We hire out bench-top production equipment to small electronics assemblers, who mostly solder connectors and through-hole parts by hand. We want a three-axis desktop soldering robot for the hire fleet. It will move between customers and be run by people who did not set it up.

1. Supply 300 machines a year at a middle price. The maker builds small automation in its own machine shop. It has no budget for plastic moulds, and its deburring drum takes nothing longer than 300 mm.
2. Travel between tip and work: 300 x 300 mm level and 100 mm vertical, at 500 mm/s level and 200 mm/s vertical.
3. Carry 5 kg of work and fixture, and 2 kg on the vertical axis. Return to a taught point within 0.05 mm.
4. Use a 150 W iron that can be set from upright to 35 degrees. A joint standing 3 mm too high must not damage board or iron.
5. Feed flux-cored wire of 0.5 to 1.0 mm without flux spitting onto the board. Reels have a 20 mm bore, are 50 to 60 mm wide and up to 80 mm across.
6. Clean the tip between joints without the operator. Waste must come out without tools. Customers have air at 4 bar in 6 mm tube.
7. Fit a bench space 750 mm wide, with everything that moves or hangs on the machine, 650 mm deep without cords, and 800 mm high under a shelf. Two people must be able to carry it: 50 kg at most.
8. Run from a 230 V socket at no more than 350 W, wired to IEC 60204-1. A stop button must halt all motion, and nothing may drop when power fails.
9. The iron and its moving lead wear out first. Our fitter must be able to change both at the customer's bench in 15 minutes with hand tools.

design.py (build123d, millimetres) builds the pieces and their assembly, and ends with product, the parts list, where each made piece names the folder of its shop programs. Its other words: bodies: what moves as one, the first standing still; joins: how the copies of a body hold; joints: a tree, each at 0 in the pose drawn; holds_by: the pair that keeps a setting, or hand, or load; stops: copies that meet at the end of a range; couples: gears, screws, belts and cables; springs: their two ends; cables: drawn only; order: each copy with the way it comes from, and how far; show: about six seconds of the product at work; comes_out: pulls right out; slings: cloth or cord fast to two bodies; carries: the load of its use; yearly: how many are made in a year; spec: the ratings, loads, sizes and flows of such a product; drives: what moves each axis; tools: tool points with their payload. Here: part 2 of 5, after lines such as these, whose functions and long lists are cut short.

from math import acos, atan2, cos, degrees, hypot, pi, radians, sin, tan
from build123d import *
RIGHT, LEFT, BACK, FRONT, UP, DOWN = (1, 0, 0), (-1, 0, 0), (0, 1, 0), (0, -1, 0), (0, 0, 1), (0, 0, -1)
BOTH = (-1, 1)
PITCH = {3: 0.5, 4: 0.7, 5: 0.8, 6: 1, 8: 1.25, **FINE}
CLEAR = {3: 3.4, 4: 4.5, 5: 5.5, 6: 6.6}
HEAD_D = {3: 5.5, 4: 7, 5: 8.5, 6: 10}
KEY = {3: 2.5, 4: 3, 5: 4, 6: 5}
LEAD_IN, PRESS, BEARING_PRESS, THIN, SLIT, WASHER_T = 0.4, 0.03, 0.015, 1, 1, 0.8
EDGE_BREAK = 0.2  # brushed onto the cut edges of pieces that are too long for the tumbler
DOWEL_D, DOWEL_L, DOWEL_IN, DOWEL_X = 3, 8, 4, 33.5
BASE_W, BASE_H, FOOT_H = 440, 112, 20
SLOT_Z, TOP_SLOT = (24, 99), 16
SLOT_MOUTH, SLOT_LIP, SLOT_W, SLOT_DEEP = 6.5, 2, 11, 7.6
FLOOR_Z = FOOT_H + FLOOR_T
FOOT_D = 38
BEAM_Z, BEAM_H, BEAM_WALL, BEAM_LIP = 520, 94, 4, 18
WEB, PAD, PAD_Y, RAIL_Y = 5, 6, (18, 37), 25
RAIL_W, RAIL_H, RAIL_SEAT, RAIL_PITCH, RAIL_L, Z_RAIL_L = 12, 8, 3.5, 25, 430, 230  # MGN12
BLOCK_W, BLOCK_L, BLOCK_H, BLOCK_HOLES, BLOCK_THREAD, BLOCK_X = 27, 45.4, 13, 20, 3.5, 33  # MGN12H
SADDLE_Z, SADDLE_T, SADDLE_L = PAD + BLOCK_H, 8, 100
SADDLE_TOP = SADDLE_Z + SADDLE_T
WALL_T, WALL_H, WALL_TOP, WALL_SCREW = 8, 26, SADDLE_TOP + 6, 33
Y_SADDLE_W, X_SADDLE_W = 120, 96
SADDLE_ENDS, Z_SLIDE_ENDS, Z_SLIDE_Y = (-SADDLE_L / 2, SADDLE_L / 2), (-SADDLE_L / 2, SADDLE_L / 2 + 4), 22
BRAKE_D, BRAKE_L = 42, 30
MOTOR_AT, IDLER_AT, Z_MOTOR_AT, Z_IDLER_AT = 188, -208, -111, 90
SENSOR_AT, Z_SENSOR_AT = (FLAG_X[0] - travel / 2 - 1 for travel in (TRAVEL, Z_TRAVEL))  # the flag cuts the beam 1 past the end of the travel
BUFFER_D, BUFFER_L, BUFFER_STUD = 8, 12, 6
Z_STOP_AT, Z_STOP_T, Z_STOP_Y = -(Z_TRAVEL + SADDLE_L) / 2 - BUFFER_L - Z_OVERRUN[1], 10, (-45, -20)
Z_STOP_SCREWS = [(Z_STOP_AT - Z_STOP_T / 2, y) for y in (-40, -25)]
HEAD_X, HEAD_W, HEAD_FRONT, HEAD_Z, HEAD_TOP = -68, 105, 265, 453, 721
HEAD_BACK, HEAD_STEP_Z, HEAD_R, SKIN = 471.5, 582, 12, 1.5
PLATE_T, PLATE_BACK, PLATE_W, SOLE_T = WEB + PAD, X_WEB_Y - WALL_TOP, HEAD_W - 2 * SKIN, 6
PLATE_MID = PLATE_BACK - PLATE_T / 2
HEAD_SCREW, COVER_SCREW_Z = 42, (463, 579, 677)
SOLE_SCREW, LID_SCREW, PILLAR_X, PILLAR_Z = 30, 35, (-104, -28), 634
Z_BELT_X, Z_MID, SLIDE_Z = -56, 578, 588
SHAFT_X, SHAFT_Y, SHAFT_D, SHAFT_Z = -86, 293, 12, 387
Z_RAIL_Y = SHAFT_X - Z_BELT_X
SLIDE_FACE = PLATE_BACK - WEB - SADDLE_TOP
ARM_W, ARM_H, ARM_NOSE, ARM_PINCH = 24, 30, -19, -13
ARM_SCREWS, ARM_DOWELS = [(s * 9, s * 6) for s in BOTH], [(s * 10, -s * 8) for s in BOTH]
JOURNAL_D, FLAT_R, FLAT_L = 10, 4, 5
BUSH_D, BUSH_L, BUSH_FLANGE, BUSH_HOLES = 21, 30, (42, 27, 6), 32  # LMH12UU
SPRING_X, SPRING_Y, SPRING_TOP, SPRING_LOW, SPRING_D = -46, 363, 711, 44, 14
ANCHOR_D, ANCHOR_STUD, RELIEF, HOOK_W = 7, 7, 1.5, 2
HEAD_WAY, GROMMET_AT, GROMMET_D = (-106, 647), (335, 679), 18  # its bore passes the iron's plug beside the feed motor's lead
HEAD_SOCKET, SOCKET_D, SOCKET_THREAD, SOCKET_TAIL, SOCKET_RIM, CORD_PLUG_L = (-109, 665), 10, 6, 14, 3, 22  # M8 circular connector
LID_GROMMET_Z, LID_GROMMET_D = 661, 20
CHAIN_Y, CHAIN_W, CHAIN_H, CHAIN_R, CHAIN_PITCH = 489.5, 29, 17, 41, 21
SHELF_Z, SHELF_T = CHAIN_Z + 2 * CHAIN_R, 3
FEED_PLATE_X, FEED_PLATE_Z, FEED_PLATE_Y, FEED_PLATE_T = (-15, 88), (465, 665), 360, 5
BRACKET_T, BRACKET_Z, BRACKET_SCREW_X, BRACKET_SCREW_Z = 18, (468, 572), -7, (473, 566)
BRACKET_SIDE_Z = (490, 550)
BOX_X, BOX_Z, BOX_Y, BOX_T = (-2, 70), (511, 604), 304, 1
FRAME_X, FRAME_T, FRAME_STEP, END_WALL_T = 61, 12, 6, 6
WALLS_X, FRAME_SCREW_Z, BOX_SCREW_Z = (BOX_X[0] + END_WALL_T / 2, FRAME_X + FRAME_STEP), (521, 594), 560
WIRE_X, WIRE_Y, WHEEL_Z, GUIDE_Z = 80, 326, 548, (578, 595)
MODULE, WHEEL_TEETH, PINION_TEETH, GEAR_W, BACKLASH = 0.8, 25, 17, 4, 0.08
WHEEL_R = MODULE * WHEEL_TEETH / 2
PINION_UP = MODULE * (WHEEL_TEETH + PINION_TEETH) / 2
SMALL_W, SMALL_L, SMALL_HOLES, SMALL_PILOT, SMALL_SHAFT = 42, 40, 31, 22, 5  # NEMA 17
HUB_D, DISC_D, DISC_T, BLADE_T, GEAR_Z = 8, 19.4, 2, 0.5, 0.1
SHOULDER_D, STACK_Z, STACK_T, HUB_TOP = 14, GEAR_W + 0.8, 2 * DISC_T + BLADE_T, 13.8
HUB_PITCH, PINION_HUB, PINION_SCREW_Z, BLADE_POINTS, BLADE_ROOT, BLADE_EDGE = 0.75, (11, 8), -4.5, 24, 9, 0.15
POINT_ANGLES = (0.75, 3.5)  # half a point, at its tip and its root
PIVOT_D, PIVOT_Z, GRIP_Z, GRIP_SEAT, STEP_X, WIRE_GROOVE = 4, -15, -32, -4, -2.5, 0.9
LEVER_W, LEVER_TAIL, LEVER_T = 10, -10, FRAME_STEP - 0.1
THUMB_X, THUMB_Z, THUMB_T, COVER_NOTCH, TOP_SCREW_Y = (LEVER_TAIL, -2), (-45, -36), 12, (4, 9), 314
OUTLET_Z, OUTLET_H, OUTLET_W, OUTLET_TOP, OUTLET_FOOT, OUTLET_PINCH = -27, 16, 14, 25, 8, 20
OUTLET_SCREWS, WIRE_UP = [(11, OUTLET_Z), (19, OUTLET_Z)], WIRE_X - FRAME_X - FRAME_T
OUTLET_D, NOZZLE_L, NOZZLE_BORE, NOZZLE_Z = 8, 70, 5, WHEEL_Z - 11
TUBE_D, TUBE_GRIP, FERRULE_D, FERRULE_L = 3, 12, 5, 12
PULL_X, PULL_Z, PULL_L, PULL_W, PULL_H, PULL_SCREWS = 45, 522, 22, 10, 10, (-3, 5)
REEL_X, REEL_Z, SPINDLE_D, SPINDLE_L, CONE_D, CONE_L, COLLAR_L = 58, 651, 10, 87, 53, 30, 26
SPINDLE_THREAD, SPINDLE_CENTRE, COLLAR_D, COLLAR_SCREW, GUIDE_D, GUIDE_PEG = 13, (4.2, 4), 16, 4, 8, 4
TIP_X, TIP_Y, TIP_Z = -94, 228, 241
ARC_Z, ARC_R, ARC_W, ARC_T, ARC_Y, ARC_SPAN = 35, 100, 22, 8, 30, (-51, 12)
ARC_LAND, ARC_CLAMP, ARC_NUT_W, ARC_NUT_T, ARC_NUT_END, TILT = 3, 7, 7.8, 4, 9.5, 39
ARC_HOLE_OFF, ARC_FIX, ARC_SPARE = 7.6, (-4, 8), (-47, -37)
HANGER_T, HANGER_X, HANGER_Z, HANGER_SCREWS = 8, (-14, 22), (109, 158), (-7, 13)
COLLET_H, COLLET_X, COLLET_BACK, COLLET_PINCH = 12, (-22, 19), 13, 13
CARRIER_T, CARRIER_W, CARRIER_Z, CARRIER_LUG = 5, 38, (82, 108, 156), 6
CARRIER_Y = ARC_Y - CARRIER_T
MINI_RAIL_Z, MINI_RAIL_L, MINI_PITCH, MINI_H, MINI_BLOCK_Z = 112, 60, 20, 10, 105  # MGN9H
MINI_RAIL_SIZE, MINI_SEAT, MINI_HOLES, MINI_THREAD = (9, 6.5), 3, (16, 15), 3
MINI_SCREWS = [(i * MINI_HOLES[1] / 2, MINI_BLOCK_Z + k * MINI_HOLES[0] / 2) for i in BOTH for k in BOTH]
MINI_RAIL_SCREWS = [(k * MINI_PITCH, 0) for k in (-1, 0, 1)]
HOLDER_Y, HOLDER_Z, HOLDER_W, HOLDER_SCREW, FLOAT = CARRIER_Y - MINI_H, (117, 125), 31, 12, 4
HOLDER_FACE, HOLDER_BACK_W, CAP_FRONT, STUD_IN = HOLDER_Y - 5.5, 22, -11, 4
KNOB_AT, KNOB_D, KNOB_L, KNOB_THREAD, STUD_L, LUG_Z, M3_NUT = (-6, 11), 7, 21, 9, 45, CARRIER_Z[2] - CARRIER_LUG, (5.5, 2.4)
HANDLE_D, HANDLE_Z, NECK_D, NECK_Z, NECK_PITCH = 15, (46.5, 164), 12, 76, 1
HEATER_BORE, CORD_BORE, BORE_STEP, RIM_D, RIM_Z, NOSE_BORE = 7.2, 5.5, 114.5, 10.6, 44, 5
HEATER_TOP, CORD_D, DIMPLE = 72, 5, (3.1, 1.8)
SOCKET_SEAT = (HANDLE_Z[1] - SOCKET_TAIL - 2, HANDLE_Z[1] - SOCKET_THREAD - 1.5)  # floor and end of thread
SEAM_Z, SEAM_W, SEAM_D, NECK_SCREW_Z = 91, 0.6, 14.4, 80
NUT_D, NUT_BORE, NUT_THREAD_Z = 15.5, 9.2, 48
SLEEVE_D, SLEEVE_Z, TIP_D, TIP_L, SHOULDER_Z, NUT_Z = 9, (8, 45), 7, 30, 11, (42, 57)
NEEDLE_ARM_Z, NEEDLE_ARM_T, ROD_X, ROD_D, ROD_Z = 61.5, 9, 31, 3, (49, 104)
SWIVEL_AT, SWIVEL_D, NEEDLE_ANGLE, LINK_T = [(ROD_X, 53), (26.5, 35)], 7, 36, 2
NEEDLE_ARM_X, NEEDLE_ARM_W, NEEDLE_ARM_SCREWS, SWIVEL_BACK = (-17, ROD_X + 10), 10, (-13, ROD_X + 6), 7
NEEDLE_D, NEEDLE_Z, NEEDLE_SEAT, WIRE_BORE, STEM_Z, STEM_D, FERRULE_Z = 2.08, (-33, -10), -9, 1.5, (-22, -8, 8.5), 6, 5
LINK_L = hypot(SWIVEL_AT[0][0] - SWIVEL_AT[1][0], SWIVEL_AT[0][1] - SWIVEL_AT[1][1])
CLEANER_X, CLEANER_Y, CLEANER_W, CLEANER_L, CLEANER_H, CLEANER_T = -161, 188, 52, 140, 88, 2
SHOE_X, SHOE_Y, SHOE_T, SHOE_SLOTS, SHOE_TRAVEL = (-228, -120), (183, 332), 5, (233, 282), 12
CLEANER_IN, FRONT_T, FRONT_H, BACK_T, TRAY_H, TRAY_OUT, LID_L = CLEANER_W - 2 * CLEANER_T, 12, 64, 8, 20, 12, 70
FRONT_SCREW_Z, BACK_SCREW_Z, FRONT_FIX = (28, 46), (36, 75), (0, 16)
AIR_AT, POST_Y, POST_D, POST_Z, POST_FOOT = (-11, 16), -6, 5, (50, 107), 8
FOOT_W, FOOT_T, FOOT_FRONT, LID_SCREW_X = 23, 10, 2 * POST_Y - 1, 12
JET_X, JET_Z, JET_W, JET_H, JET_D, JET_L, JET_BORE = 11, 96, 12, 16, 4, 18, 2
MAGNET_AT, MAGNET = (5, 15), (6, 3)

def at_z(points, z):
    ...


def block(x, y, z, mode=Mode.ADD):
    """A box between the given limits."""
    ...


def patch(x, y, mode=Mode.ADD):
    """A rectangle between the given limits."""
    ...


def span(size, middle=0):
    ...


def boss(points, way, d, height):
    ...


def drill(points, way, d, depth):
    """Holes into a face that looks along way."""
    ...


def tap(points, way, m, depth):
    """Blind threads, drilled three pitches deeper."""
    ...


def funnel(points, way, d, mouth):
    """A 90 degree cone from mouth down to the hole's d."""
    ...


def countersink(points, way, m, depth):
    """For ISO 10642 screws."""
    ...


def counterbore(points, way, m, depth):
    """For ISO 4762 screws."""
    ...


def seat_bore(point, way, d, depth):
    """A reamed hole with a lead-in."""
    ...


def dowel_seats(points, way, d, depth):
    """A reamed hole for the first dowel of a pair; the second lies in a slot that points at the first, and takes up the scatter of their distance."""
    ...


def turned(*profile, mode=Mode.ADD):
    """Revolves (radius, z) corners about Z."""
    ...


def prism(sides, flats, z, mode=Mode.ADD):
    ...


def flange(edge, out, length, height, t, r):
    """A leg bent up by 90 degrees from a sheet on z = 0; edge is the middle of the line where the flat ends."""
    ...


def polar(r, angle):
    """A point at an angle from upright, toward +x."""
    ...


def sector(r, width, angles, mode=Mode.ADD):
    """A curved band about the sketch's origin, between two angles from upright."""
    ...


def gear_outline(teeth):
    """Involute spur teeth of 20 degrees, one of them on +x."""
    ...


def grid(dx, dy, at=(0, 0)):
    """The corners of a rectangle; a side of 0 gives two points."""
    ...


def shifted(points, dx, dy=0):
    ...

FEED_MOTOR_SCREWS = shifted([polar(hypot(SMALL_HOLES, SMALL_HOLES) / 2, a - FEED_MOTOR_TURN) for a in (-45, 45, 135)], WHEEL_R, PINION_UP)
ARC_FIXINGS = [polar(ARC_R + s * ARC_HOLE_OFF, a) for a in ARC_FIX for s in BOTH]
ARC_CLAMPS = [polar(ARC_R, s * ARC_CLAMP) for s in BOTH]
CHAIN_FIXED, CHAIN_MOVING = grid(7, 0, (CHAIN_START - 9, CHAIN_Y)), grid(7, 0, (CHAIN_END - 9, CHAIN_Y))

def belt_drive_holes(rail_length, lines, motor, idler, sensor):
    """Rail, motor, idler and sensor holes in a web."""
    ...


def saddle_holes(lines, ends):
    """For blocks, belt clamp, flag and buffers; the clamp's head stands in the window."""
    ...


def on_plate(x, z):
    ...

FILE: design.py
def make_head_plate():
    """Backbone of the head and web of the Z axis"""
    top, left = on_plate(HEAD_X - PLATE_W / 2, HEAD_TOP - SKIN)
    foot, right = on_plate(HEAD_X + PLATE_W / 2, HEAD_Z + SOLE_T)
    mid, middle = PAD - PLATE_T / 2, HEAD_X - Z_BELT_X
    with BuildPart() as part:
        block((top, foot), (left, right), (-WEB, PAD))
        with BuildSketch(Plane.XY.offset(PAD)) as channel:
            patch((Z_MOTOR_AT - 16, Z_IDLER_AT + 14), span(2 * PAD_Y[0]))
            fillet(channel.vertices(), 6)
        extrude(amount=-PAD, mode=Mode.SUBTRACT)
        belt_drive_holes(Z_RAIL_L, [Z_RAIL_Y], Z_MOTOR_AT, Z_IDLER_AT, Z_SENSOR_AT)
        drill(at_z([on_plate(*p) for p in grid(2 * HEAD_SCREW, X_SADDLE_W + WALL_T, (HEAD_X, BEAM_Z))], PAD), UP, CLEAR[4], PLATE_T)
        drill(at_z([on_plate(x, PILLAR_Z) for x in PILLAR_X] + [on_plate(SPRING_X, SPRING_TOP)] + Z_STOP_SCREWS, PAD), UP, 4, PLATE_T)
        drill([(*on_plate(*HEAD_SOCKET), PAD)], UP, SOCKET_D, PLATE_T)
        drill([(*on_plate(*HEAD_WAY), PAD)], UP, 14, PLATE_T)
        dowel_seats([(*on_plate(HEAD_X - s * DOWEL_X, BEAM_Z + (X_SADDLE_W + WALL_T) / 2), -WEB) for s in BOTH], DOWN, DOWEL_D, DOWEL_L - DOWEL_IN + 1)
        for edge, way in ((left, FRONT), (right, BACK)):
            tap([(Z_MID - z, edge, mid) for z in COVER_SCREW_Z], way, 3, 6)
        tap([(Z_MID - z, right, mid) for z in BRACKET_SIDE_Z], BACK, 4, 8)
        tap([(foot, middle + s * SOLE_SCREW, mid) for s in BOTH], RIGHT, 4, 7)
        tap([(top, middle + s * LID_SCREW, mid) for s in BOTH], LEFT, 3, 8)
    return part.part


def make_z_slide():
    """Rides on two blocks, and carries belt clamp, flag, buffers, spring post and, on two dowels, the shaft arm"""
    with BuildPart() as part:
        block(Z_SLIDE_ENDS, (Z_RAIL_Y - 15, Z_SLIDE_Y), (0, SADDLE_T))
        saddle_holes([Z_RAIL_Y], Z_SLIDE_ENDS)
        counterbore(at_z(shifted(ARM_SCREWS, 0, Z_RAIL_Y), 0), DOWN, 4, SADDLE_T)
        for at in at_z(shifted(ARM_DOWELS, 0, Z_RAIL_Y), SADDLE_T):
            seat_bore(at, UP, DOWEL_D, DOWEL_IN + 1)
        drill([(SPRING_LOW, SPRING_X - Z_BELT_X, SADDLE_T)], UP, 4, SADDLE_T)
    return part.part


def make_z_stop():
    """The slide's upper buffer meets it"""
    with BuildPart() as part:
        block((Z_STOP_AT - Z_STOP_T, Z_STOP_AT), Z_STOP_Y, (PAD, SADDLE_TOP))
        drill(at_z(Z_STOP_SCREWS, SADDLE_TOP), UP, CLEAR[4], SADDLE_TOP - PAD)
    return part.part


def make_shaft_arm():
    """Reaches forward from the slide and grips the shaft in a split eye, with a set screw on its flat"""
    back = SLIDE_FACE - SHAFT_Y
    on_back = lambda points: [(y, back, ARM_H / 2 - x) for x, y in points]
    with BuildPart() as part:
        block(span(ARM_W), (ARM_NOSE, back), (0, ARM_H))
        seat_bore((0, 0, 0), DOWN, JOURNAL_D, ARM_H)
        block(span(SLIT), (ARM_NOSE, 0), (0, ARM_H), Mode.SUBTRACT)
        drill([(ARM_W / 2, ARM_PINCH, ARM_H / 2)], RIGHT, CLEAR[5], ARM_W / 2)
        drill([(0, ARM_PINCH, ARM_H / 2)], RIGHT, 5, ARM_W / 2)
        drill([(-ARM_W / 2, 0, ARM_H / 2)], LEFT, 4, ARM_W / 2)
        tap(on_back(ARM_SCREWS), BACK, 4, 13)
        dowel_seats(on_back(ARM_DOWELS), BACK, DOWEL_D, DOWEL_L - DOWEL_IN + 1)
    return part.part


SHAFT_L = SLIDE_Z + ARM_H / 2 - SHAFT_Z
SHAFT_FLATS = (COLLET_H / 2, SHAFT_L - ARM_H / 2)


def make_shaft():
    """Each end has a shoulder to stop on, and a sunk flat by which a set screw clocks and keeps it"""
    r, end, low, high = SHAFT_D / 2, JOURNAL_D / 2, COLLET_H, SHAFT_L - ARM_H
    with BuildPart() as part:
        turned((0, 0), (end - 0.6, 0), (end, 0.6), (end, low), (r - 0.2, low), (r, low + 0.5),
               (r, high - 0.5), (r - 0.2, high), (end, high), (end, SHAFT_L - 0.6), (end - 0.6, SHAFT_L), (0, SHAFT_L))
        for z in SHAFT_FLATS:
            block((-r, -FLAT_R), span(SHAFT_D), span(FLAT_L, z), Mode.SUBTRACT)
    return part.part


def spring_post(length):
    """M4 stud with a groove for the spring's hook"""
    r, hook, top = ANCHOR_D / 2, span(HOOK_W, length), length + 2 * HOOK_W
    with BuildPart() as part:
        turned((0, -ANCHOR_STUD), (1.5, -ANCHOR_STUD), (2, 0.5 - ANCHOR_STUD), (2, -RELIEF), (1.5, -RELIEF), (1.5, 0), (r, 0),
               (r, hook[0]), (2, hook[0]), (2, hook[1]), (r, hook[1]), (r, top), (0, top))
        block(span(ANCHOR_D + 1), span(SLIT), (top - SLIT, top), Mode.SUBTRACT)
    return part.part


def make_long_spring_post():
    return spring_post(PLATE_BACK - PLATE_T - SPRING_Y)


def make_short_spring_post():
    return spring_post(SLIDE_FACE - SPRING_Y)


def coil(outer, wire, length):
    with BuildPart() as part:
        turned((outer / 2 - wire, 0), (outer / 2, 0), (outer / 2, length), (outer / 2 - wire, length))
    return part.part


BALANCE = dict(outer=SPRING_D, wire=1.2, length=SPRING_TOP - SLIDE_Z + SPRING_LOW - ANCHOR_D)


def make_balance_spring():
    return coil(**BALANCE)


def head_plan(back):
    """The room inside the head cover, from its front wall."""
    with BuildSketch() as plan:
        patch(span(PLATE_W - 0.2), (0.1, back - HEAD_FRONT - SKIN))
        fillet(plan.vertices().group_by(Axis.Y)[0], HEAD_R)
    return plan.sketch


def make_head_sole():
    front = HEAD_FRONT + SKIN
    with BuildPart() as part:
        extrude(head_plan(PLATE_BACK), SOLE_T)
        drill([(SHAFT_X - HEAD_X, SHAFT_Y - front, SOLE_T)], UP, SHAFT_D + 1, SOLE_T)
        drill(at_z(grid(BUSH_HOLES, 0, (SHAFT_X - HEAD_X, SHAFT_Y - front)), SOLE_T), UP, 4, SOLE_T)
        countersink([(s * SOLE_SCREW, PLATE_MID - front, 0) for s in BOTH], DOWN, 4, SOLE_T)
    return part.part


def make_head_cover(brushed=True):
    """One sheet bent to a U; it lies on its front, with y upward and the feeder's side at -x."""
    high, deep, flat = HEAD_TOP - HEAD_Z, HEAD_BACK - HEAD_FRONT, PLATE_W - 2 * HEAD_R
    with BuildPart() as part:
        block(span(flat), (0, high), (0, SKIN))
        for s in BOTH:
            flange((s * flat / 2, high / 2, 0), (s, 0, 0), high, deep, SKIN, HEAD_R)
            drill([(s * HEAD_W / 2, z - HEAD_Z, PLATE_MID - HEAD_FRONT) for z in COVER_SCREW_Z], (s, 0, 0), CLEAR[3], SKIN)
        block(span(HEAD_W), (0, HEAD_STEP_Z - HEAD_Z), (PLATE_BACK - HEAD_FRONT, deep), Mode.SUBTRACT)
        block((-HEAD_W, 0), (BRACKET_Z[0] - 0.4 - HEAD_Z, BRACKET_Z[1] + 0.4 - HEAD_Z), (FEED_PLATE_Y + FEED_PLATE_T - 0.5 - HEAD_FRONT, deep), Mode.SUBTRACT)
        drill([(-HEAD_W / 2, GROMMET_AT[1] - HEAD_Z, GROMMET_AT[0] - HEAD_FRONT)], LEFT, GROMMET_D, SKIN)
        if brushed:
            rims = part.faces().filter_by(GeomType.PLANE).filter_by(lambda face: face.area < SKIN * face.outer_wire().length).edges()
            chamfer([edge for edge in rims if abs(edge.length - SKIN) > 0.01], EDGE_BREAK)
    return part.part


def make_head_lid():
    """Top and back of the head; it lies on its top, with the feeder's side at -x."""
    front, back = HEAD_FRONT + SKIN, HEAD_BACK - HEAD_FRONT - SKIN
    with BuildPart() as part:
        extrude(head_plan(HEAD_BACK - 2 * SKIN), SKIN)
        flange((0, back - 2 * SKIN, 0), BACK, PLATE_W - 0.2, HEAD_TOP - HEAD_STEP_Z, SKIN, SKIN)
        drill([(s * LID_SCREW, PLATE_MID - front, 0) for s in BOTH], DOWN, CLEAR[3], SKIN)
        drill([(HEAD_X - x, back, HEAD_TOP - PILLAR_Z) for x in PILLAR_X], BACK, CLEAR[4], SKIN)
        drill([(HEAD_X - HEAD_WAY[0], back, HEAD_TOP - LID_GROMMET_Z)], BACK, LID_GROMMET_D, SKIN)
        drill([(HEAD_X - Z_BELT_X, back, HEAD_TOP - Z_MID + Z_MOTOR_AT)], BACK, BRAKE_D + 5, SKIN)  # for the Z motor's brake
    return part.part


def make_chain_shelf():
    """Carries the moving end of the drag chain; it lies on its top, with the feeder's side at -x"""
    x = (HEAD_X - PILLAR_X[0] + 7, HEAD_X - PILLAR_X[1] - 7)
    with BuildPart() as part:
        block(x, (2 * SHELF_T, CHAIN_Y + CHAIN_W / 2 - HEAD_BACK), (0, SHELF_T))
        flange((sum(x) / 2, 2 * SHELF_T, 0), FRONT, x[0] - x[1], SHELF_Z - PILLAR_Z + 7, SHELF_T, SHELF_T)
        drill([(HEAD_X - px, 0, SHELF_Z - PILLAR_Z) for px in PILLAR_X], FRONT, CLEAR[4], SHELF_T)
        drill([(HEAD_X - px, y - HEAD_BACK, 0) for px, y in CHAIN_MOVING], DOWN, 3, SHELF_T)
    return part.part


# Feeder; its mechanism has the origin on the wire, between the wheels, with x rearward, y upward and z out of the frame

def make_feeder_bracket():
    """Joins the feeder plate to the edge of the head plate"""
    front, x = FEED_PLATE_Y + FEED_PLATE_T, BRACKET_SCREW_X - HEAD_X - PLATE_W / 2
    with BuildPart() as part:
        block((0, BRACKET_T), (0, PLATE_BACK - front), (0, BRACKET_Z[1] - BRACKET_Z[0]))
        drill([(BRACKET_T, PLATE_MID - front, z - BRACKET_Z[0]) for z in BRACKET_SIDE_Z], RIGHT, CLEAR[4], BRACKET_T)
        tap([(x, 0, z - BRACKET_Z[0]) for z in BRACKET_SCREW_Z], FRONT, 4, 8)
    return part.part


def make_feeder_plate():
    local = lambda points: at_z(shifted(points, -FEED_PLATE_X[0], -FEED_PLATE_Z[0]), FEED_PLATE_T)
    with BuildPart() as part:
        with BuildSketch():
            RectangleRounded(FEED_PLATE_X[1] - FEED_PLATE_X[0], FEED_PLATE_Z[1] - FEED_PLATE_Z[0], 2, align=Align.MIN)
        extrude(amount=FEED_PLATE_T)
        drill(local([(BRACKET_SCREW_X, z) for z in BRACKET_SCREW_Z]), UP, CLEAR[4], FEED_PLATE_T)
        countersink([(x - FEED_PLATE_X[0], z - FEED_PLATE_Z[0], 0) for x in WALLS_X for z in FRAME_SCREW_Z], DOWN, 3, FEED_PLATE_T)
        drill(local([(REEL_X, REEL_Z)]), UP, CLEAR[5], FEED_PLATE_T)
        drill(local([(FEED_PLATE_X[1] - 6, BRACKET_SCREW_Z[0])]), UP, 4, FEED_PLATE_T)
    return part.part


def feeder_wall(t, mid):
    """A wall between feeder plate and cover, with its threads at mid."""
    x, y = (BOX_Y + BOX_T - WIRE_Y, FEED_PLATE_Y - WIRE_Y), (BOX_Z[0] + BOX_T + 0.2 - WHEEL_Z, BOX_Z[1] - BOX_T - 0.2 - WHEEL_Z)
    with BuildSketch() as outline:
        patch(x, y)
        fillet(outline.vertices().group_by(Axis.X)[0], 2)
    extrude(outline.sketch, -t)
    tap([(x[1], z - WHEEL_Z, mid) for z in FRAME_SCREW_Z], RIGHT, 3, 6)
    tap([(x[0], BOX_SCREW_Z - WHEEL_Z, mid)], LEFT, 3, 6)
    tap([(TOP_SCREW_Y - WIRE_Y, y[1], mid)], BACK, 3, 6)
    return x, y


def make_feeder_frame():
    with BuildPart() as part:
        x, y = feeder_wall(FRAME_T, FRAME_STEP - FRAME_T)
        with BuildSketch() as step:  # room for the pressure lever
            patch((x[0] - 5, STEP_X), (y[0] - 5, 7.5))
            fillet(step.vertices(), 3)
        extrude(amount=-FRAME_STEP, mode=Mode.SUBTRACT)
        drill([(WHEEL_R, PINION_UP, 0)], UP, SMALL_PILOT + 0.1, FRAME_T)
        drill([(WHEEL_R, y[1], GEAR_Z + PINION_SCREW_Z)], BACK, CLEAR[3], y[1] - PINION_UP)  # for the key of the pinion's set screw
        countersink(at_z(FEED_MOTOR_SCREWS, 0), UP, 3, FRAME_T)
        drill(at_z([(WHEEL_R, 0), (-WHEEL_R, PIVOT_Z)] + OUTLET_SCREWS, 0), UP, 3, FRAME_T)
        for z in GUIDE_Z:
            seat_bore((0, z - WHEEL_Z, 0), UP, GUIDE_PEG, FRAME_T)
    return part.part


def make_feeder_end():
    with BuildPart() as part:
        feeder_wall(END_WALL_T, -END_WALL_T / 2)
    return part.part


def make_feeder_cover():
    """Black sheet round the motor; it lies on its front, with y upward and the wheels' side at -x."""
    wide, flat = BOX_X[1] - BOX_X[0], BOX_Z[1] - BOX_Z[0] - 4 * BOX_T
    local = lambda points: [(sum(BOX_X) / 2 - x, z - sum(BOX_Z) / 2, 0) for x, z in points]
    with BuildPart() as part:
        block(span(wide), span(flat), (0, BOX_T))
        for s in BOTH:
            flange((0, s * flat / 2, 0), (0, s, 0), wide, FEED_PLATE_Y - BOX_Y - 0.5, BOX_T, BOX_T)
        block(span(12, sum(BOX_X) / 2 - 11), (0, flat), (42, FEED_PLATE_Y - BOX_Y), Mode.SUBTRACT)  # for the motor's lead
        block((-wide / 2, COVER_NOTCH[0] - wide / 2), (-flat, COVER_NOTCH[1] - 2 * BOX_T - flat / 2), (0, FEED_PLATE_Y - BOX_Y), Mode.SUBTRACT)  # for the lever's tail and its screw
        drill([(sum(BOX_X) / 2 - x, flat / 2 + 2 * BOX_T, TOP_SCREW_Y - BOX_Y) for x in WALLS_X], BACK, 3.2, BOX_T)
        drill(local([(x, BOX_SCREW_Z) for x in WALLS_X] + [(PULL_X, PULL_Z + z) for z in PULL_SCREWS]), DOWN, 3.2, BOX_T)
    return part.part


def make_cover_pull():
    """The bowed grip on the feeder's cover."""
    end = PULL_L / 2
    with BuildPart() as part:
        with BuildSketch():
            with BuildLine():
                Polyline((-end, 3), (-end, 0), (end, 0), (end, 3))
                ThreePointArc((end, 3), (0, PULL_H), (-end, 3))
            make_face()
        extrude(amount=PULL_W)
        tap([(x, 0, PULL_W / 2) for x in PULL_SCREWS], FRONT, 3, 5)
    return part.part


def make_pressure_lever():
    """Carries the grooved wheel; a screw and spring in its tail set the grip on the wire, and a thumb on the pad releases it"""
    t, half = LEVER_T, LEVER_W / 2
    with BuildPart() as part:
        with BuildSketch() as outline:
            Polygon((LEVER_TAIL, THUMB_Z[0]), (THUMB_X[1], THUMB_Z[0]), (half, GRIP_Z - 3.5), (half, half), (-half, half), (-half, PIVOT_Z), (LEVER_TAIL, GRIP_Z + 4), align=None)
            fillet(outline.vertices().group_by(Axis.Y)[-1], 4)
        extrude(amount=t)
        block(THUMB_X, THUMB_Z, (t, THUMB_T))
        drill([(0, 0, t)], UP, 3, t)
        seat_bore((0, PIVOT_Z, t), UP, PIVOT_D, t)
        drill([(LEVER_TAIL, GRIP_Z, t / 2)], LEFT, 4 - PITCH[4], half - LEVER_TAIL)
        drill([(LEVER_TAIL, GRIP_Z, t / 2)], LEFT, 4, 8)
    return part.part


GRIP = dict(outer=3, wire=0.6, length=WHEEL_R + STEP_X - GRIP_SEAT)


def make_grip_spring():
    return coil(**GRIP)


def make_feed_gear():
    """Its hub takes the blade or the grooved wheel, under an M8 x 0.75 nut; the shoulder keeps them clear of the other gears' teeth."""
    r, shoulder = HUB_D / 2, SHOULDER_D / 2
    with BuildPart() as part:
        extrude(gear_outline(WHEEL_TEETH), GEAR_W)
        turned((0, GEAR_W), (shoulder, GEAR_W), (shoulder, STACK_Z), (r, STACK_Z), (r, HUB_TOP - 0.5), (r - 0.5, HUB_TOP), (0, HUB_TOP))
        drill([(0, 0, HUB_TOP)], UP, PIVOT_D, HUB_TOP)
    return part.part


def make_pinion():
    with BuildPart() as part:
        extrude(gear_outline(PINION_TEETH), GEAR_W)
        boss([(0, 0, 0)], DOWN, *PINION_HUB)
        drill([(0, 0, GEAR_W)], UP, SMALL_SHAFT, GEAR_W + PINION_HUB[1])
        drill([(PINION_HUB[0] / 2, 0, PINION_SCREW_Z)], RIGHT, 3, PINION_HUB[0] / 2)
    return part.part


def blade_outline():
    step, (tip, root) = 360 / BLADE_POINTS, POINT_ANGLES
    flanks = ((BLADE_ROOT, -root), (WHEEL_R, -tip), (WHEEL_R, tip), (BLADE_ROOT, root))
    with BuildSketch() as outline:
        Polygon(*[polar(r, step * k + a) for k in range(BLADE_POINTS) for r, a in flanks][::-1], align=None)
        Circle(HUB_D / 2 + 0.05, mode=Mode.SUBTRACT)
    return outline.sketch


def make_blade():
    """Its bevelled points pierce the wire, which vents the flux"""
    with BuildPart() as part:
        extrude(blade_outline(), BLADE_T)
        turned((0, 0), (WHEEL_R + 0.1, 0), (WHEEL_R + 0.1, BLADE_EDGE), (BLADE_ROOT + 0.1, BLADE_T), (0, BLADE_T), mode=Mode.INTERSECT)
    return part.part


def make_blade_disc():
    with BuildPart() as part:
        turned((HUB_D / 2 + 0.025, 0), (DISC_D / 2, 0), (DISC_D / 2, DISC_T), (HUB_D / 2 + 0.025, DISC_T))
    return part.part


GROOVE_Z, GROOVE_ROOT = DISC_T + BLADE_EDGE / 2, WHEEL_R - WIRE_GROOVE / 2


def make_grooved_wheel():
    """Its 90 degree groove faces the blade's points, and takes wire of 0.5 to 1 mm. For other wire from 0.3 to 1.6, wheel, discs, tube and needle are changed."""
    bore, groove = HUB_D / 2 + 0.025, span(WIRE_GROOVE, GROOVE_Z)
    with BuildPart() as part:
        turned((bore, 0), (WHEEL_R, 0), (WHEEL_R, groove[0]), (GROOVE_ROOT, GROOVE_Z), (WHEEL_R, groove[1]), (WHEEL_R, STACK_T), (bore, STACK_T))
    return part.part


def make_wire_guide():
    r, peg = GUIDE_D / 2, (GUIDE_PEG + PRESS) / 2
    with BuildPart() as part:
        turned((0, -6), (peg - 0.3, -6), (peg, -5.5), (peg, 0), (r, 0), (r, WIRE_UP + 3), (r - 1, WIRE_UP + 4), (0, WIRE_UP + 4))
        drill([(0, r, WIRE_UP)], BACK, 2, GUIDE_D)
    return part.part


def make_outlet_block():
    """A split clamp for the outlet nozzle; it lies as it stands on the frame."""
    with BuildPart() as part:
        block(span(OUTLET_W), span(OUTLET_H), (0, OUTLET_TOP))
        block((0, OUTLET_SCREWS[1][0] + 4), span(OUTLET_H), (0, OUTLET_FOOT))
        seat_bore((0, OUTLET_H / 2, WIRE_UP), BACK, OUTLET_D, OUTLET_H)
        block(span(SLIT), span(OUTLET_H), (WIRE_UP, OUTLET_TOP), Mode.SUBTRACT)
        drill([(-OUTLET_W / 2, 0, OUTLET_PINCH)], LEFT, CLEAR[3], OUTLET_W / 2)
        drill([(0, 0, OUTLET_PINCH)], LEFT, 3, OUTLET_W / 2)
        drill([(x, 0, OUTLET_FOOT) for x, _ in OUTLET_SCREWS], UP, CLEAR[3], OUTLET_FOOT)
    return part.part


def make_outlet_nozzle():
    """The PTFE tube runs up inside it and is screwed into the M3 thread under the wheels."""
    r, bore, tube = OUTLET_D / 2, NOZZLE_BORE / 2, TUBE_D / 2
    with BuildPart() as part:
        turned((tube, 0), (tube + 0.8, 0), (r, -6), (r, 0.5 - NOZZLE_L), (r - 0.5, -NOZZLE_L), (bore, -NOZZLE_L), (bore, -TUBE_GRIP), (tube, 0.3 - TUBE_GRIP))
    return part.part


def make_reel_spindle():
    r = SPINDLE_D / 2
    with BuildPart() as part:
        turned((0, 0), (r, 0), (r, SPINDLE_L - 0.5), (r - 0.5, SPINDLE_L), (0, SPINDLE_L))
        tap([(0, 0, 0)], DOWN, 5, SPINDLE_THREAD)
        drill([(0, 0, SPINDLE_L)], UP, *SPINDLE_CENTRE)
    return part.part


def make_reel_cone():
    """Turned nose to nose, two of them carry a reel of 20 bore and 45 to 65 width between their shoulders."""
    bore, r = SPINDLE_D / 2 + 0.05, CONE_D / 2
    with BuildPart() as part:
        turned((bore, 0), (r, 0), (r, 3), (r - 1, 4), (20, 4), (20, 6), (17, 7), (9.9, 7), (9.9, 12), (8, CONE_L), (bore, CONE_L))
    return part.part


def make_reel_collar():
    bore, r = SPINDLE_D / 2 + 0.05, COLLAR_D / 2
    with BuildPart() as part:
        turned((bore + LEAD_IN, 0), (r, 0), (r, COLLAR_L - 1), (r - 1, COLLAR_L), (bore, COLLAR_L), (bore, LEAD_IN))
        drill([(0, -r, COLLAR_SCREW)], FRONT, 3, r)
    return part.part


# Iron mount; plates have the origin at the arc's centre, with y upward and z forward

def make_shaft_clamp():
    front = TIP_Y + ARC_Y + ARC_T + HANGER_T - SHAFT_Y
    with BuildPart() as part:
        block(COLLET_X, (front, COLLET_BACK), (0, COLLET_H))
        seat_bore((0, 0, COLLET_H), UP, JOURNAL_D, COLLET_H)
        drill([(COLLET_X[0], 0, COLLET_H / 2)], LEFT, 4, -COLLET_X[0])
        block((0, COLLET_X[1]), span(SLIT), (0, COLLET_H), Mode.SUBTRACT)
        drill([(COLLET_PINCH, COLLET_BACK, COLLET_H / 2)], BACK, CLEAR[4], COLLET_BACK)
        tap([(COLLET_PINCH, 0, COLLET_H / 2)], BACK, 4, 9)
        tap([(TIP_X + x - SHAFT_X, front, COLLET_H / 2) for x in HANGER_SCREWS], FRONT, 4, 9)
    return part.part


def make_hanger():
    with BuildPart() as part:
        with BuildSketch() as outline:
            patch(HANGER_X, [z - ARC_Z for z in HANGER_Z])
            chamfer(outline.vertices().group_by(Axis.Y)[0], 4)
        extrude(amount=HANGER_T)
        countersink([(x, HANGER_Z[1] - COLLET_H / 2 - ARC_Z, HANGER_T) for x in HANGER_SCREWS], UP, 4, HANGER_T)
        countersink(at_z(ARC_FIXINGS, 0), DOWN, 3, HANGER_T)
    return part.part


def make_arc():
    """The iron is set to its angle along the slot; a T-nut runs in the recess behind."""
    ends = (-ARC_NUT_END - TILT, ARC_NUT_END)
    with BuildPart() as part:
        with BuildSketch() as outline:
            sector(ARC_R, ARC_W, ARC_SPAN)
            fillet(outline.vertices(), 1)
            SlotArc(CenterArc((0, 0), ARC_R, 90 - ARC_CLAMP - 0.3, 2 * ARC_CLAMP + TILT + 0.6), 5, mode=Mode.SUBTRACT)
        extrude(amount=ARC_T)
        extrude(arc_slot(ends, ARC_NUT_W + 0.3), ARC_T - ARC_LAND, mode=Mode.SUBTRACT)
        spare = [polar(ARC_R + s * ARC_HOLE_OFF, a) for a in ARC_SPARE for s in BOTH]
        drill(at_z(ARC_FIXINGS + spare, 0), DOWN, 3, ARC_T)
        funnel(at_z(spare, ARC_T), UP, 3, 5)
    return part.part


def arc_slot(ends, width):
    """A round-ended band on the arc, whose ends reach the given angles."""
    inset = degrees(ARC_NUT_W / 2 / ARC_R)
    with BuildSketch() as slot:
        SlotArc(CenterArc((0, 0), ARC_R, 90 - ends[1] + inset, ends[1] - ends[0] - 2 * inset), width)
    return slot.sketch


def make_arc_nut():
    with BuildPart() as part:
        extrude(arc_slot((-ARC_NUT_END, ARC_NUT_END), ARC_NUT_W), ARC_NUT_T)
        drill(at_z(ARC_CLAMPS, ARC_NUT_T), UP, 4, ARC_NUT_T)
    return part.part


def make_iron_carrier():
    """The shield that is clamped to the arc; it carries the sprung slide."""
    low, waist, top = (z - ARC_Z for z in CARRIER_Z)
    half = CARRIER_W / 2
    with BuildPart() as part:
        with BuildSketch() as outline:
            Polygon((-8, low), (8, low), (half, waist), (half, top), (-half, top), (-half, waist), align=None)
            fillet(outline.vertices(), 2)
        extrude(amount=CARRIER_T)
        block((-10, 10), (top - CARRIER_LUG, top), (CARRIER_T, CARRIER_T + CARRIER_Y - 8))
        drill([(KNOB_AT[0], top, ARC_Y - KNOB_AT[1])], BACK, 3.2, CARRIER_LUG)
        drill(at_z(ARC_CLAMPS, CARRIER_T), UP, CLEAR[4], CARRIER_T)
        drill(at_z(grid(28, 43, (0, 92)), CARRIER_T), UP, 3, CARRIER_T)
        drill([(0, MINI_RAIL_Z - ARC_Z + z, CARRIER_T) for z, _ in MINI_RAIL_SCREWS], UP, 3, CARRIER_T)
    return part.part


# Iron; the origin is the point of the tip

def make_iron_holder():
    """Rides on the small guide block; its post ends the float against the carrier's lug."""
    with BuildPart() as part:
        block(span(HOLDER_BACK_W), (HOLDER_FACE, HOLDER_Y), (MINI_BLOCK_Z - 12, HOLDER_Z[0]))
        block(span(HOLDER_W), (SLIT / 2, HOLDER_Y), HOLDER_Z)
        block((1, 8.5), (HOLDER_FACE, HOLDER_Y), (HOLDER_Z[1], LUG_Z - FLOAT))
        fillet(part.edges().filter_by(Axis.Y).filter_by(lambda e: abs(e.center().X) < HOLDER_SCREW and round(e.center().Z) in HOLDER_Z), 2.2)
        drill([(0, 0, HOLDER_Z[1])], UP, HANDLE_D, HOLDER_Z[1] - HOLDER_Z[0])
        drill([(x, HOLDER_FACE, z) for x, z in MINI_SCREWS], FRONT, CLEAR[3], HOLDER_Y - HOLDER_FACE)
        drill([(s * HOLDER_SCREW, SLIT / 2, sum(HOLDER_Z) / 2) for s in BOTH], FRONT, 3, HOLDER_Y)
        tap([(*KNOB_AT, HOLDER_Z[1])], UP, 3, STUD_IN + 1)
    return part.part


def make_holder_cap():
    with BuildPart() as part:
        block(span(HOLDER_W), (CAP_FRONT, -SLIT / 2), HOLDER_Z)
        drill([(0, 0, HOLDER_Z[1])], UP, HANDLE_D, HOLDER_Z[1] - HOLDER_Z[0])
        drill([(s * HOLDER_SCREW, CAP_FRONT, sum(HOLDER_Z) / 2) for s in BOTH], FRONT, CLEAR[3], -CAP_FRONT)
        drill([(0, CAP_FRONT, sum(HOLDER_Z) / 2)], FRONT, 3, -CAP_FRONT)
    return part.part

def make_float_knob():
    """Sits on the stud that guides the float spring, and locks the nut under it, which is the iron's lower stop."""
    r, neck = KNOB_D / 2, KNOB_L - 9
    with BuildPart() as part:
        turned((0, 0), (r - 0.75, 0), (r - 0.75, neck), (r, neck), (r, KNOB_L - 0.5), (r - 0.5, KNOB_L), (0, KNOB_L))
        tap([(0, 0, 0)], DOWN, 3, KNOB_THREAD)
    return part.part


FLOAT_SPRING = dict(outer=4.8, wire=0.5, length=LUG_Z - HOLDER_Z[1])


def make_float_spring():
    return coil(**FLOAT_SPRING)


def make_iron_handle():
    """Stainless, so that little of the heater's warmth climbs to the holder. The cord's socket screws into its top."""
    (low, top), r, neck, seat = HANDLE_Z, HANDLE_D / 2, NECK_D / 2, SOCKET_D / 2
    core, seam, (floor, thread_end) = seat - PITCH[SOCKET_D] / 2, span(SEAM_W, SEAM_Z), SOCKET_SEAT
    with BuildPart() as part:
        turned((HEATER_BORE / 2, low), (RIM_D / 2, low), (RIM_D / 2, low + 2), (neck, low + 2.7), (neck, NECK_Z), (r - 0.5, NECK_Z), (r, NECK_Z + 0.5),
               (r, seam[0]), (SEAM_D / 2, seam[0]), (SEAM_D / 2, seam[1]), (r, seam[1]), (r, top - 0.5), (r - 0.5, top),
               (seat, top), (seat, thread_end), (core, thread_end), (core, floor), (CORD_BORE / 2, floor), (CORD_BORE / 2, BORE_STEP + 0.3), (HEATER_BORE / 2, BORE_STEP))
        drill([(0, -r, sum(HOLDER_Z) / 2)], FRONT, *DIMPLE)  # the holder's middle screw enters it, and sets the iron's height and turn
        drill([(0, -r, NECK_SCREW_Z)], FRONT, 3, r)
    return part.part


def make_iron_sleeve():
    """Its lip draws the tip up against the heater."""
    (low, top), r, bore, lip = SLEEVE_Z, SLEEVE_D / 2, TIP_D / 2 + 0.05, NOSE_BORE / 2
    with BuildPart() as part:
        turned((lip, low), (lip + 0.7, low), (r, low + 4), (r, RIM_Z), (RIM_D / 2, RIM_Z), (RIM_D / 2, top), (bore, top), (bore, SHOULDER_Z), (lip, SHOULDER_Z))
    return part.part


def make_iron_nut():
    """Knurled, M12 x 1."""
    (low, top), r, lip, core = NUT_Z, NUT_D / 2, NUT_BORE / 2, (NECK_D - NECK_PITCH) / 2
    with BuildPart() as part:
        turned((lip, low), (r - 0.75, low), (r, low + 0.75), (r, top - 0.5), (r - 0.5, top),
               (NECK_D / 2, top), (NECK_D / 2, NUT_THREAD_Z), (core, NUT_THREAD_Z), (core, RIM_Z), (lip, RIM_Z))
    return part.part


def make_needle_arm():
    """Two split clamps: one on the iron's neck, one for the rod."""
    with BuildPart() as part:
        with BuildSketch() as outline:
            patch(NEEDLE_ARM_X, span(NEEDLE_ARM_W))
            Circle(9)
            fillet(outline.vertices().filter_by(lambda v: abs(v.X) < 10), 3.5)
        extrude(amount=NEEDLE_ARM_T)
        seat_bore((0, 0, NEEDLE_ARM_T), UP, NECK_D, NEEDLE_ARM_T)
        seat_bore((ROD_X, 0, NEEDLE_ARM_T), UP, ROD_D, NEEDLE_ARM_T)
        for x in zip((0, ROD_X), NEEDLE_ARM_X):
            block(x, span(SLIT), (0, NEEDLE_ARM_T), Mode.SUBTRACT)
        drill([(x, -NEEDLE_ARM_W / 2, NEEDLE_ARM_T / 2) for x in NEEDLE_ARM_SCREWS], FRONT, CLEAR[3], NEEDLE_ARM_W / 2)
        drill([(x, 0, NEEDLE_ARM_T / 2) for x in NEEDLE_ARM_SCREWS], FRONT, 3, NEEDLE_ARM_W / 2)
    return part.part


def round_bar(d, length):
    r = d / 2
    with BuildPart() as part:
        turned((0, 0), (r - 0.3, 0), (r, 0.3), (r, length - 0.3), (r - 0.3, length), (0, length))
    return part.part


def make_needle_rod():
    return round_bar(ROD_D, ROD_Z[1] - ROD_Z[0])


def make_swivel():
    """A screw from the front pinches the rod in the cross hole; one from behind clamps the link."""
    r = SWIVEL_D / 2
    with BuildPart() as part:
        turned((1.5, -SWIVEL_BACK), (r, -SWIVEL_BACK), (r, 5.5), (r - 0.5, 6), (1.5, 6))
        drill([(0, r, 0)], BACK, ROD_D + 0.05, SWIVEL_D)
    return part.part


def make_needle_link():
    with BuildPart() as part:
        with BuildSketch():
            SlotCenterToCenter(LINK_L, SWIVEL_D + 1)
        extrude(amount=LINK_T)
        drill(at_z(grid(LINK_L, 0), LINK_T), UP, 3.2, LINK_T)
    return part.part


def make_needle_holder():
    """Its stem ends in M3 for the ferrule; the needle is pressed into its nose."""
    (nose, shoulder, end), r, stem, seat, bore = STEM_Z, STEM_D / 2, ROD_D / 2, NEEDLE_D / 2, WIRE_BORE / 2
    with BuildPart() as part:
        turned((seat, nose), (seat + 0.9, nose), (r, nose + 3), (r, shoulder), (stem, shoulder), (stem, end), (bore, end), (bore, NEEDLE_SEAT), (seat, NEEDLE_SEAT))
    return part.part


def make_tube_ferrule():
    """M3 through: one end screws onto the needle holder, and the PTFE tube screws into the other."""
    r, bore = FERRULE_D / 2, TUBE_D / 2
    with BuildPart() as part:
        turned((bore, 0), (r, 0), (r, FERRULE_L - 0.5), (r - 0.5, FERRULE_L), (bore, FERRULE_L))
    return part.part


# Tip cleaner; the origin is the middle of its front, on the shoe

def make_cleaner_shoe():
    """Slots let the cleaner be set under the tip's travel."""
    local = lambda points: shifted(points, -CLEANER_X, -CLEANER_Y)
    with BuildPart() as part:
        with BuildSketch() as outline:
            patch([x - CLEANER_X for x in SHOE_X], [y - CLEANER_Y for y in SHOE_Y])
            fillet(outline.vertices(), 2)
            with Locations(*local([(TOP_SLOT - (BASE_W + SHOE_TRAVEL) / 2, y) for y in SHOE_SLOTS])):
                SlotCenterToCenter(SHOE_TRAVEL + 2, CLEAR[6], mode=Mode.SUBTRACT)
            with Locations((AIR_AT[0], FRONT_T / 2)):
                Circle(5.5, mode=Mode.SUBTRACT)
        extrude(amount=-SHOE_T)
        countersink([(x, FRONT_T / 2, -SHOE_T) for x in FRONT_FIX], DOWN, 4, SHOE_T)
    return part.part


def make_cleaner_front():
    """Air comes up from the base inside it and leaves by the elbow."""
    with BuildPart() as part:
        block(span(CLEANER_IN), (0, FRONT_T), (0, FRONT_H))
        tap([(x, FRONT_T / 2, 0) for x in FRONT_FIX], DOWN, 4, 8.5)
        drill([(AIR_AT[0], FRONT_T / 2, 0)], DOWN, 5, 5)
        drill([(AIR_AT[0], FRONT_T / 2, 0)], DOWN, 5 - PITCH[5], AIR_AT[1] + 3)
        tap([(AIR_AT[0], 0, AIR_AT[1])], FRONT, 5, 4.5)
        for s in BOTH:
            tap([(s * CLEANER_IN / 2, FRONT_T / 2, z) for z in FRONT_SCREW_Z], (s, 0, 0), 3, 6)
        drill([(s * POST_FOOT, 0, POST_Z[0] + FOOT_T / 2) for s in BOTH], FRONT, 3, FRONT_T)
        drill([(MAGNET_AT[0], FRONT_T, MAGNET_AT[1])], BACK, MAGNET[0] + 0.1, MAGNET[1])  # for the magnet that keeps the tray in
    return part.part


def make_cleaner_back():
    """The dross tray passes under it"""
    with BuildPart() as part:
        block(span(CLEANER_IN), (-BACK_T, 0), (TRAY_H + 1, CLEANER_H - CLEANER_T))
        for s in BOTH:
            tap([(s * CLEANER_IN / 2, -BACK_T / 2, z) for z in BACK_SCREW_Z], (s, 0, 0), 3, 6)
        tap([(s * LID_SCREW_X, -BACK_T / 2, CLEANER_H - CLEANER_T) for s in BOTH], UP, 3, 6)
        drill([(-5, 0, 70)], BACK, 4.5, BACK_T)
    return part.part


def make_cleaner_side():
    top = CLEANER_H - CLEANER_T
    with BuildPart() as part:
        with BuildSketch() as outline:
            Polygon((0, 0), (CLEANER_L, 0), (CLEANER_L, top), (20, top), (0, FRONT_H), align=None)
            fillet(outline.vertices(), 1)
        extrude(amount=CLEANER_T)
        drill(at_z([(FRONT_T / 2, z) for z in FRONT_SCREW_Z] + [(CLEANER_L - BACK_T / 2, z) for z in BACK_SCREW_Z], CLEANER_T), UP, CLEAR[3], CLEANER_T)
    return part.part


def make_cleaner_lid():
    with BuildPart() as part:
        with BuildSketch():
            RectangleRounded(CLEANER_W, LID_L, 1, align=(Align.CENTER, Align.MAX))
        extrude(amount=CLEANER_T)
        drill([(s * LID_SCREW_X, -BACK_T / 2, CLEANER_T) for s in BOTH], UP, CLEAR[3], CLEANER_T)
    return part.part


def make_dross_tray():
    """Walled all round, in magnetic stainless; its end stands out at the back, for a finger to pull"""
    flat, ends = CLEANER_IN - 5, (2 * THIN, CLEANER_L - FRONT_T + TRAY_OUT)
    with BuildPart() as part:
        block(span(flat), ends, (0, THIN))
        for s in BOTH:
            flange((s * flat / 2, sum(ends) / 2, 0), (s, 0, 0), ends[1] - ends[0] - 1, TRAY_H, THIN, THIN)
        for y, out in zip(ends, (FRONT, BACK)):
            flange((0, y, 0), out, flat, TRAY_H, THIN, THIN)
    return part.part


def make_post_foot():
    with BuildPart() as part:
        with BuildSketch() as outline:
            patch(span(FOOT_W), (FOOT_FRONT, 0))
            fillet(outline.vertices().group_by(Axis.Y)[0], 1)
        extrude(amount=FOOT_T)
        seat_bore((0, POST_Y, FOOT_T), UP, POST_D, FOOT_T)
        drill([(s * POST_FOOT, FOOT_FRONT, FOOT_T / 2) for s in BOTH], FRONT, CLEAR[3], -FOOT_FRONT)
        drill([(0, FOOT_FRONT, FOOT_T / 2)], FRONT, 3, POST_Y - FOOT_FRONT)
    return part.part


def make_jet_post():
    return round_bar(POST_D, POST_Z[1] - POST_Z[0])


def make_jet_block():
    """Slides on the post; air enters below, passes the needle valve and leaves by the jet."""
    half = JET_W / 2
    with BuildPart() as part:
        block((-half, JET_X + half), span(JET_W), span(JET_H))
        seat_bore((0, 0, JET_H / 2), UP, POST_D, JET_H)
        drill([(-half, 0, 0)], LEFT, 3, half)
        drill([(JET_X, 0, JET_H / 2)], UP, 5, JET_H)
        tap([(JET_X, half, 0)], BACK, 5, 3.8)
    return part.part


# Standard parts

def shank(m, length, top=0):
    tip = 0.12 * m
    return [(0, -length), (m / 2 - tip, -length), (m / 2, tip - length), (m / 2, top)]


def cap_screw(m, length):
    """ISO 4762"""
    r = HEAD_D[m] / 2
    with BuildPart() as part:
        turned(*shank(m, length), (r, 0), (r, 0.9 * m), (r - 0.05 * m, m), (0, m))
        prism(6, KEY[m], (0.45 * m, m), Mode.SUBTRACT)
    return part.part


def button_screw(m, length):
    """ISO 7380"""
    r, high = {6: 5.25}.get(m, 0.95 * m), 0.55 * m
    with BuildPart() as part:
        turned(*shank(m, length), (r, 0), (r, 0.15 * high), (0.9 * r, 0.4 * high), (0.7 * r, 0.75 * high), (0.42 * r, high), (0, high))
        prism(6, 0.62 * m, (0.35 * high, high), Mode.SUBTRACT)
    return part.part


def pan_screw(m, length):
    """ISO 7045"""
    r, high = {3: (2.8, 2.4), 4: (4, 3.1)}[m]
    with BuildPart() as part:
        turned(*shank(m, length), (r, 0), (r, 0.45 * high), (0.85 * r, 0.75 * high), (0.58 * r, high), (0, high))
        for x, y in ((r, 0.2 * m), (0.2 * m, r)):
            block(span(x), span(y), (0.45 * high, high), Mode.SUBTRACT)
    return part.part


def sunk_screw(m, length):
    """ISO 10642"""
    with BuildPart() as part:
        turned(*shank(m, length, -0.62 * m), (1.12 * m, 0), (0, 0))
        prism(6, 0.62 * m, (-0.44 * m, 0), Mode.SUBTRACT)
    return part.part


def set_screw(m, length):
    """ISO 4026"""
    with BuildPart() as part:
        turned(*shank(m, length), (0, 0))
        prism(6, m / 2, (-0.39 * length, 0), Mode.SUBTRACT)
    return part.part


def stud(m, length):
    """DIN 976"""
    with BuildPart() as part:
        turned(*shank(m, length), (0, 0))
    return part.part


def dowel(d, length):
    """ISO 2338 m6"""
    r = d / 2 + 0.004
    with BuildPart() as part:
        turned((0, 0), (r - 0.2, 0), (r, 0.5), (r, length - 0.5), (r - 0.2, length), (0, length))
    return part.part


def nut(m, flats, high):
    with BuildPart() as part:
        prism(6, flats, (0, high))
        drill([(0, 0, high)], UP, m, high)
    return part.part


def ring(bore, outside, high):
    with BuildPart() as part:
        turned((bore / 2, 0), (outside / 2, 0), (outside / 2, high), (bore / 2, high))
    return part.part


def shoulder_screw(length):
    """Shoulder of 4 mm, M3 thread; it stands on its shoulder."""
    with BuildPart() as part:
        turned(*shank(3, 5), (1.98, 0), (1.98, length), (3.5, length), (3.5, length + 2.5), (0, length + 2.5))
        prism(6, 2, (length + 0.8, length + 2.5), Mode.SUBTRACT)
    return part.part


def make_thumb_screw():
    with BuildPart() as part:
        turned(*shank(3, 12), (2.5, 0), (2.5, 2), (4, 2), (4, 5.5), (3.5, 6), (0, 6))
    return part.part


def pillar(m, flats, length):
    """Hexagon spacer, male below and female above."""
    with BuildPart() as part:
        prism(6, flats, (0, length))
        turned(*shank(m, 2 * m), (0, 0))
        drill([(0, 0, length)], UP, m, min(2 * m, length - 1))
    return part.part


def make_slot_nut():
    """A sprung ball underneath keeps it where it is set."""
    with BuildPart() as part:
        block(span(16), span(SLOT_W - 0.4), (-5, 0))
        with Locations((5.5, 0, SLOT_LIP - SLOT_DEEP + 1.5)):
            Sphere(1.5)
        drill([(0, 0, 0)], UP, 6, 5)
    return part.part


def make_buffer():
    r = BUFFER_D / 2
    with BuildPart() as part:
        turned((0, THIN), (r, THIN), (r, BUFFER_L - 0.5), (r - 0.5, BUFFER_L), (0, BUFFER_L))
    return part.part


def make_buffer_stud():
    with BuildPart() as part:
        turned(*shank(3, BUFFER_STUD), (BUFFER_D / 2, 0), (BUFFER_D / 2, THIN), (0, THIN))
    return part.part


def make_magnet():
    with BuildPart() as part:
        boss([(0, 0, 0)], UP, *MAGNET)
        chamfer(part.edges().filter_by(GeomType.CIRCLE), 0.15)
    return part.part


def make_cord_socket():
    """M8 circular connector, IEC 61076-2-104, with an M10 x 0.75 thread for the wall."""
    r = SOCKET_D / 2
    with BuildPart() as part:
        turned((0, -SOCKET_TAIL), (4, -SOCKET_TAIL), (4, -SOCKET_THREAD), (r, -SOCKET_THREAD), (r, 0), (5.5, 0), (5.5, SOCKET_RIM), (4, SOCKET_RIM), (4, SOCKET_RIM - 7), (0, SOCKET_RIM - 7))
    return part.part


def make_cord_plug():
    """Moulded onto the cord, which it anchors; its tail is the bend guard."""
    with BuildPart() as part:
        turned(*shank(8, 6), (4.25, 0), (4.25, 7), (3.6, 8), (CORD_D / 2 + 0.4, CORD_PLUG_L), (0, CORD_PLUG_L))
    return part.part


def make_foot_pad():
    r = FOOT_D / 2
    with BuildPart() as part:
        turned((0, 0), (r - 3, 0), (r - 1, 1), (r, 3), (r, 7), (0, 7))
    return part.part


def make_foot_stud():
    r = FOOT_D / 2
    with BuildPart() as part:
        turned((0, 7), (r, 7), (r - 0.5, 10), (r - 3, 12), (4, 13), (4, FLOOR_Z - 0.6), (3.4, FLOOR_Z), (0, FLOOR_Z))
    return part.part


def make_gland():
    with BuildPart() as part:
        turned((0, -8), (6, -8), (6, 5.5), (8.35, 5.5), (8.35, 16), (6, 22), (0, 22))
        prism(6, 15, (0, 3.5))
        drill([(0, 0, 22)], UP, 6.5, 30)
    return part.part


def grommet(hole, high):
    r = hole / 2
    with BuildPart() as part:
        turned((r - 2, -SKIN - 1.5), (r + 0.7, -SKIN - 1.5), (r + 0.7, -SKIN), (r, -SKIN), (r, 0), (r + 2, 0), (r + 2, high / 2), (r, high), (r - 2, high))
    return part.part


def cable_bush(hole, bore, wall, rim=2):
    """Pushed into a wall, round the cables"""
    r = hole / 2 + 0.1
    with BuildPart() as part:
        turned((bore / 2, -SKIN), (r + rim, -SKIN), (r + rim, 0), (r, 0), (r, wall - LEAD_IN), (r - LEAD_IN, wall), (bore / 2, wall))
    return part.part


# Guides, motors and belts

def rail_section(wide, high, play=0):
    """A profile rail with a ball groove in each flank."""
    with BuildSketch() as section:
        patch(span(wide + 2 * play), (0, high + play))
        with Locations(*[(s * wide / 2, 0.7 * high) for s in BOTH]):
            Circle(0.13 * high - play, mode=Mode.SUBTRACT)
    return section.sketch


def guide_rail(length):
    """MGN12"""
    last = int(length / 2 // RAIL_PITCH)
    holes = [(k * RAIL_PITCH, 0, RAIL_H) for k in range(-last, last + 1)]
    with BuildPart() as part:
        extrude(Plane.YZ * rail_section(RAIL_W, RAIL_H), length / 2, both=True)
        drill(holes, UP, 3.5, RAIL_H)
        drill(holes, UP, 6, RAIL_H - RAIL_SEAT)
    return part.part


def make_guide_block():
    """MGN12H, with its end wipers"""
    with BuildPart() as part:
        block(span(32.4), span(BLOCK_W), (3, BLOCK_H))
        block(span(BLOCK_L), span(BLOCK_W - 1), (3, BLOCK_H - 0.5))
        extrude(Plane.YZ * rail_section(RAIL_W, RAIL_H, 0.03), BLOCK_L, both=True, mode=Mode.SUBTRACT)
        drill(at_z(grid(BLOCK_HOLES, BLOCK_HOLES), BLOCK_H), UP, 3, BLOCK_THREAD)
    return part.part


def make_shaft_bush():
    """LMH12UU ball bush; its flange is screwed down last, where the shaft has set it."""
    long, wide, t = BUSH_FLANGE
    with BuildPart() as part:
        with BuildSketch():
            Circle(long / 2)
            Rectangle(long, wide, mode=Mode.INTERSECT)
        extrude(amount=t)
        boss([(0, 0, 0)], UP, BUSH_D, BUSH_L)
        seat_bore((0, 0, 0), DOWN, SHAFT_D + 0.02, BUSH_L)
        drill(at_z(grid(BUSH_HOLES, 0), t), UP, CLEAR[4], t)
    return part.part


def make_mini_rail():
    """MGN9"""
    high = MINI_RAIL_SIZE[1]
    with BuildPart() as part:
        extrude(Plane.YZ * rail_section(*MINI_RAIL_SIZE), MINI_RAIL_L / 2, both=True)
        drill(at_z(MINI_RAIL_SCREWS, high), UP, 3.5, high)
        drill(at_z(MINI_RAIL_SCREWS, high), UP, 6, high - MINI_SEAT)
    return part.part


def make_mini_block():
    """MGN9H"""
    with BuildPart() as part:
        block(span(29.9), span(20), (2, MINI_H))
        block(span(39.9), span(19.4), (2, MINI_H - 0.3))
        extrude(Plane.YZ * rail_section(*MINI_RAIL_SIZE, 0.03), MINI_RAIL_L / 2, both=True, mode=Mode.SUBTRACT)
        drill(at_z(grid(*MINI_HOLES), MINI_H), UP, 3, MINI_THREAD)
    return part.part


def stator(wide, length, pilot, shaft, corner):
    """The case of a stepper, from its face down, with its plug on -x."""
    with BuildSketch() as outline:
        Rectangle(wide, wide)
        chamfer(outline.vertices(), corner)
    extrude(outline.sketch, -length)
    boss([(0, 0, 0)], UP, pilot, 1.6)
    block((-wide / 2 - 5, 0), span(16), (3 - length, 11 - length))
    drill([(0, 0, -10)], UP, 0.46 * wide + 0.4, length - 20)
    drill([(0, 0, 1.6)], UP, shaft + 0.06, length - 1.4)
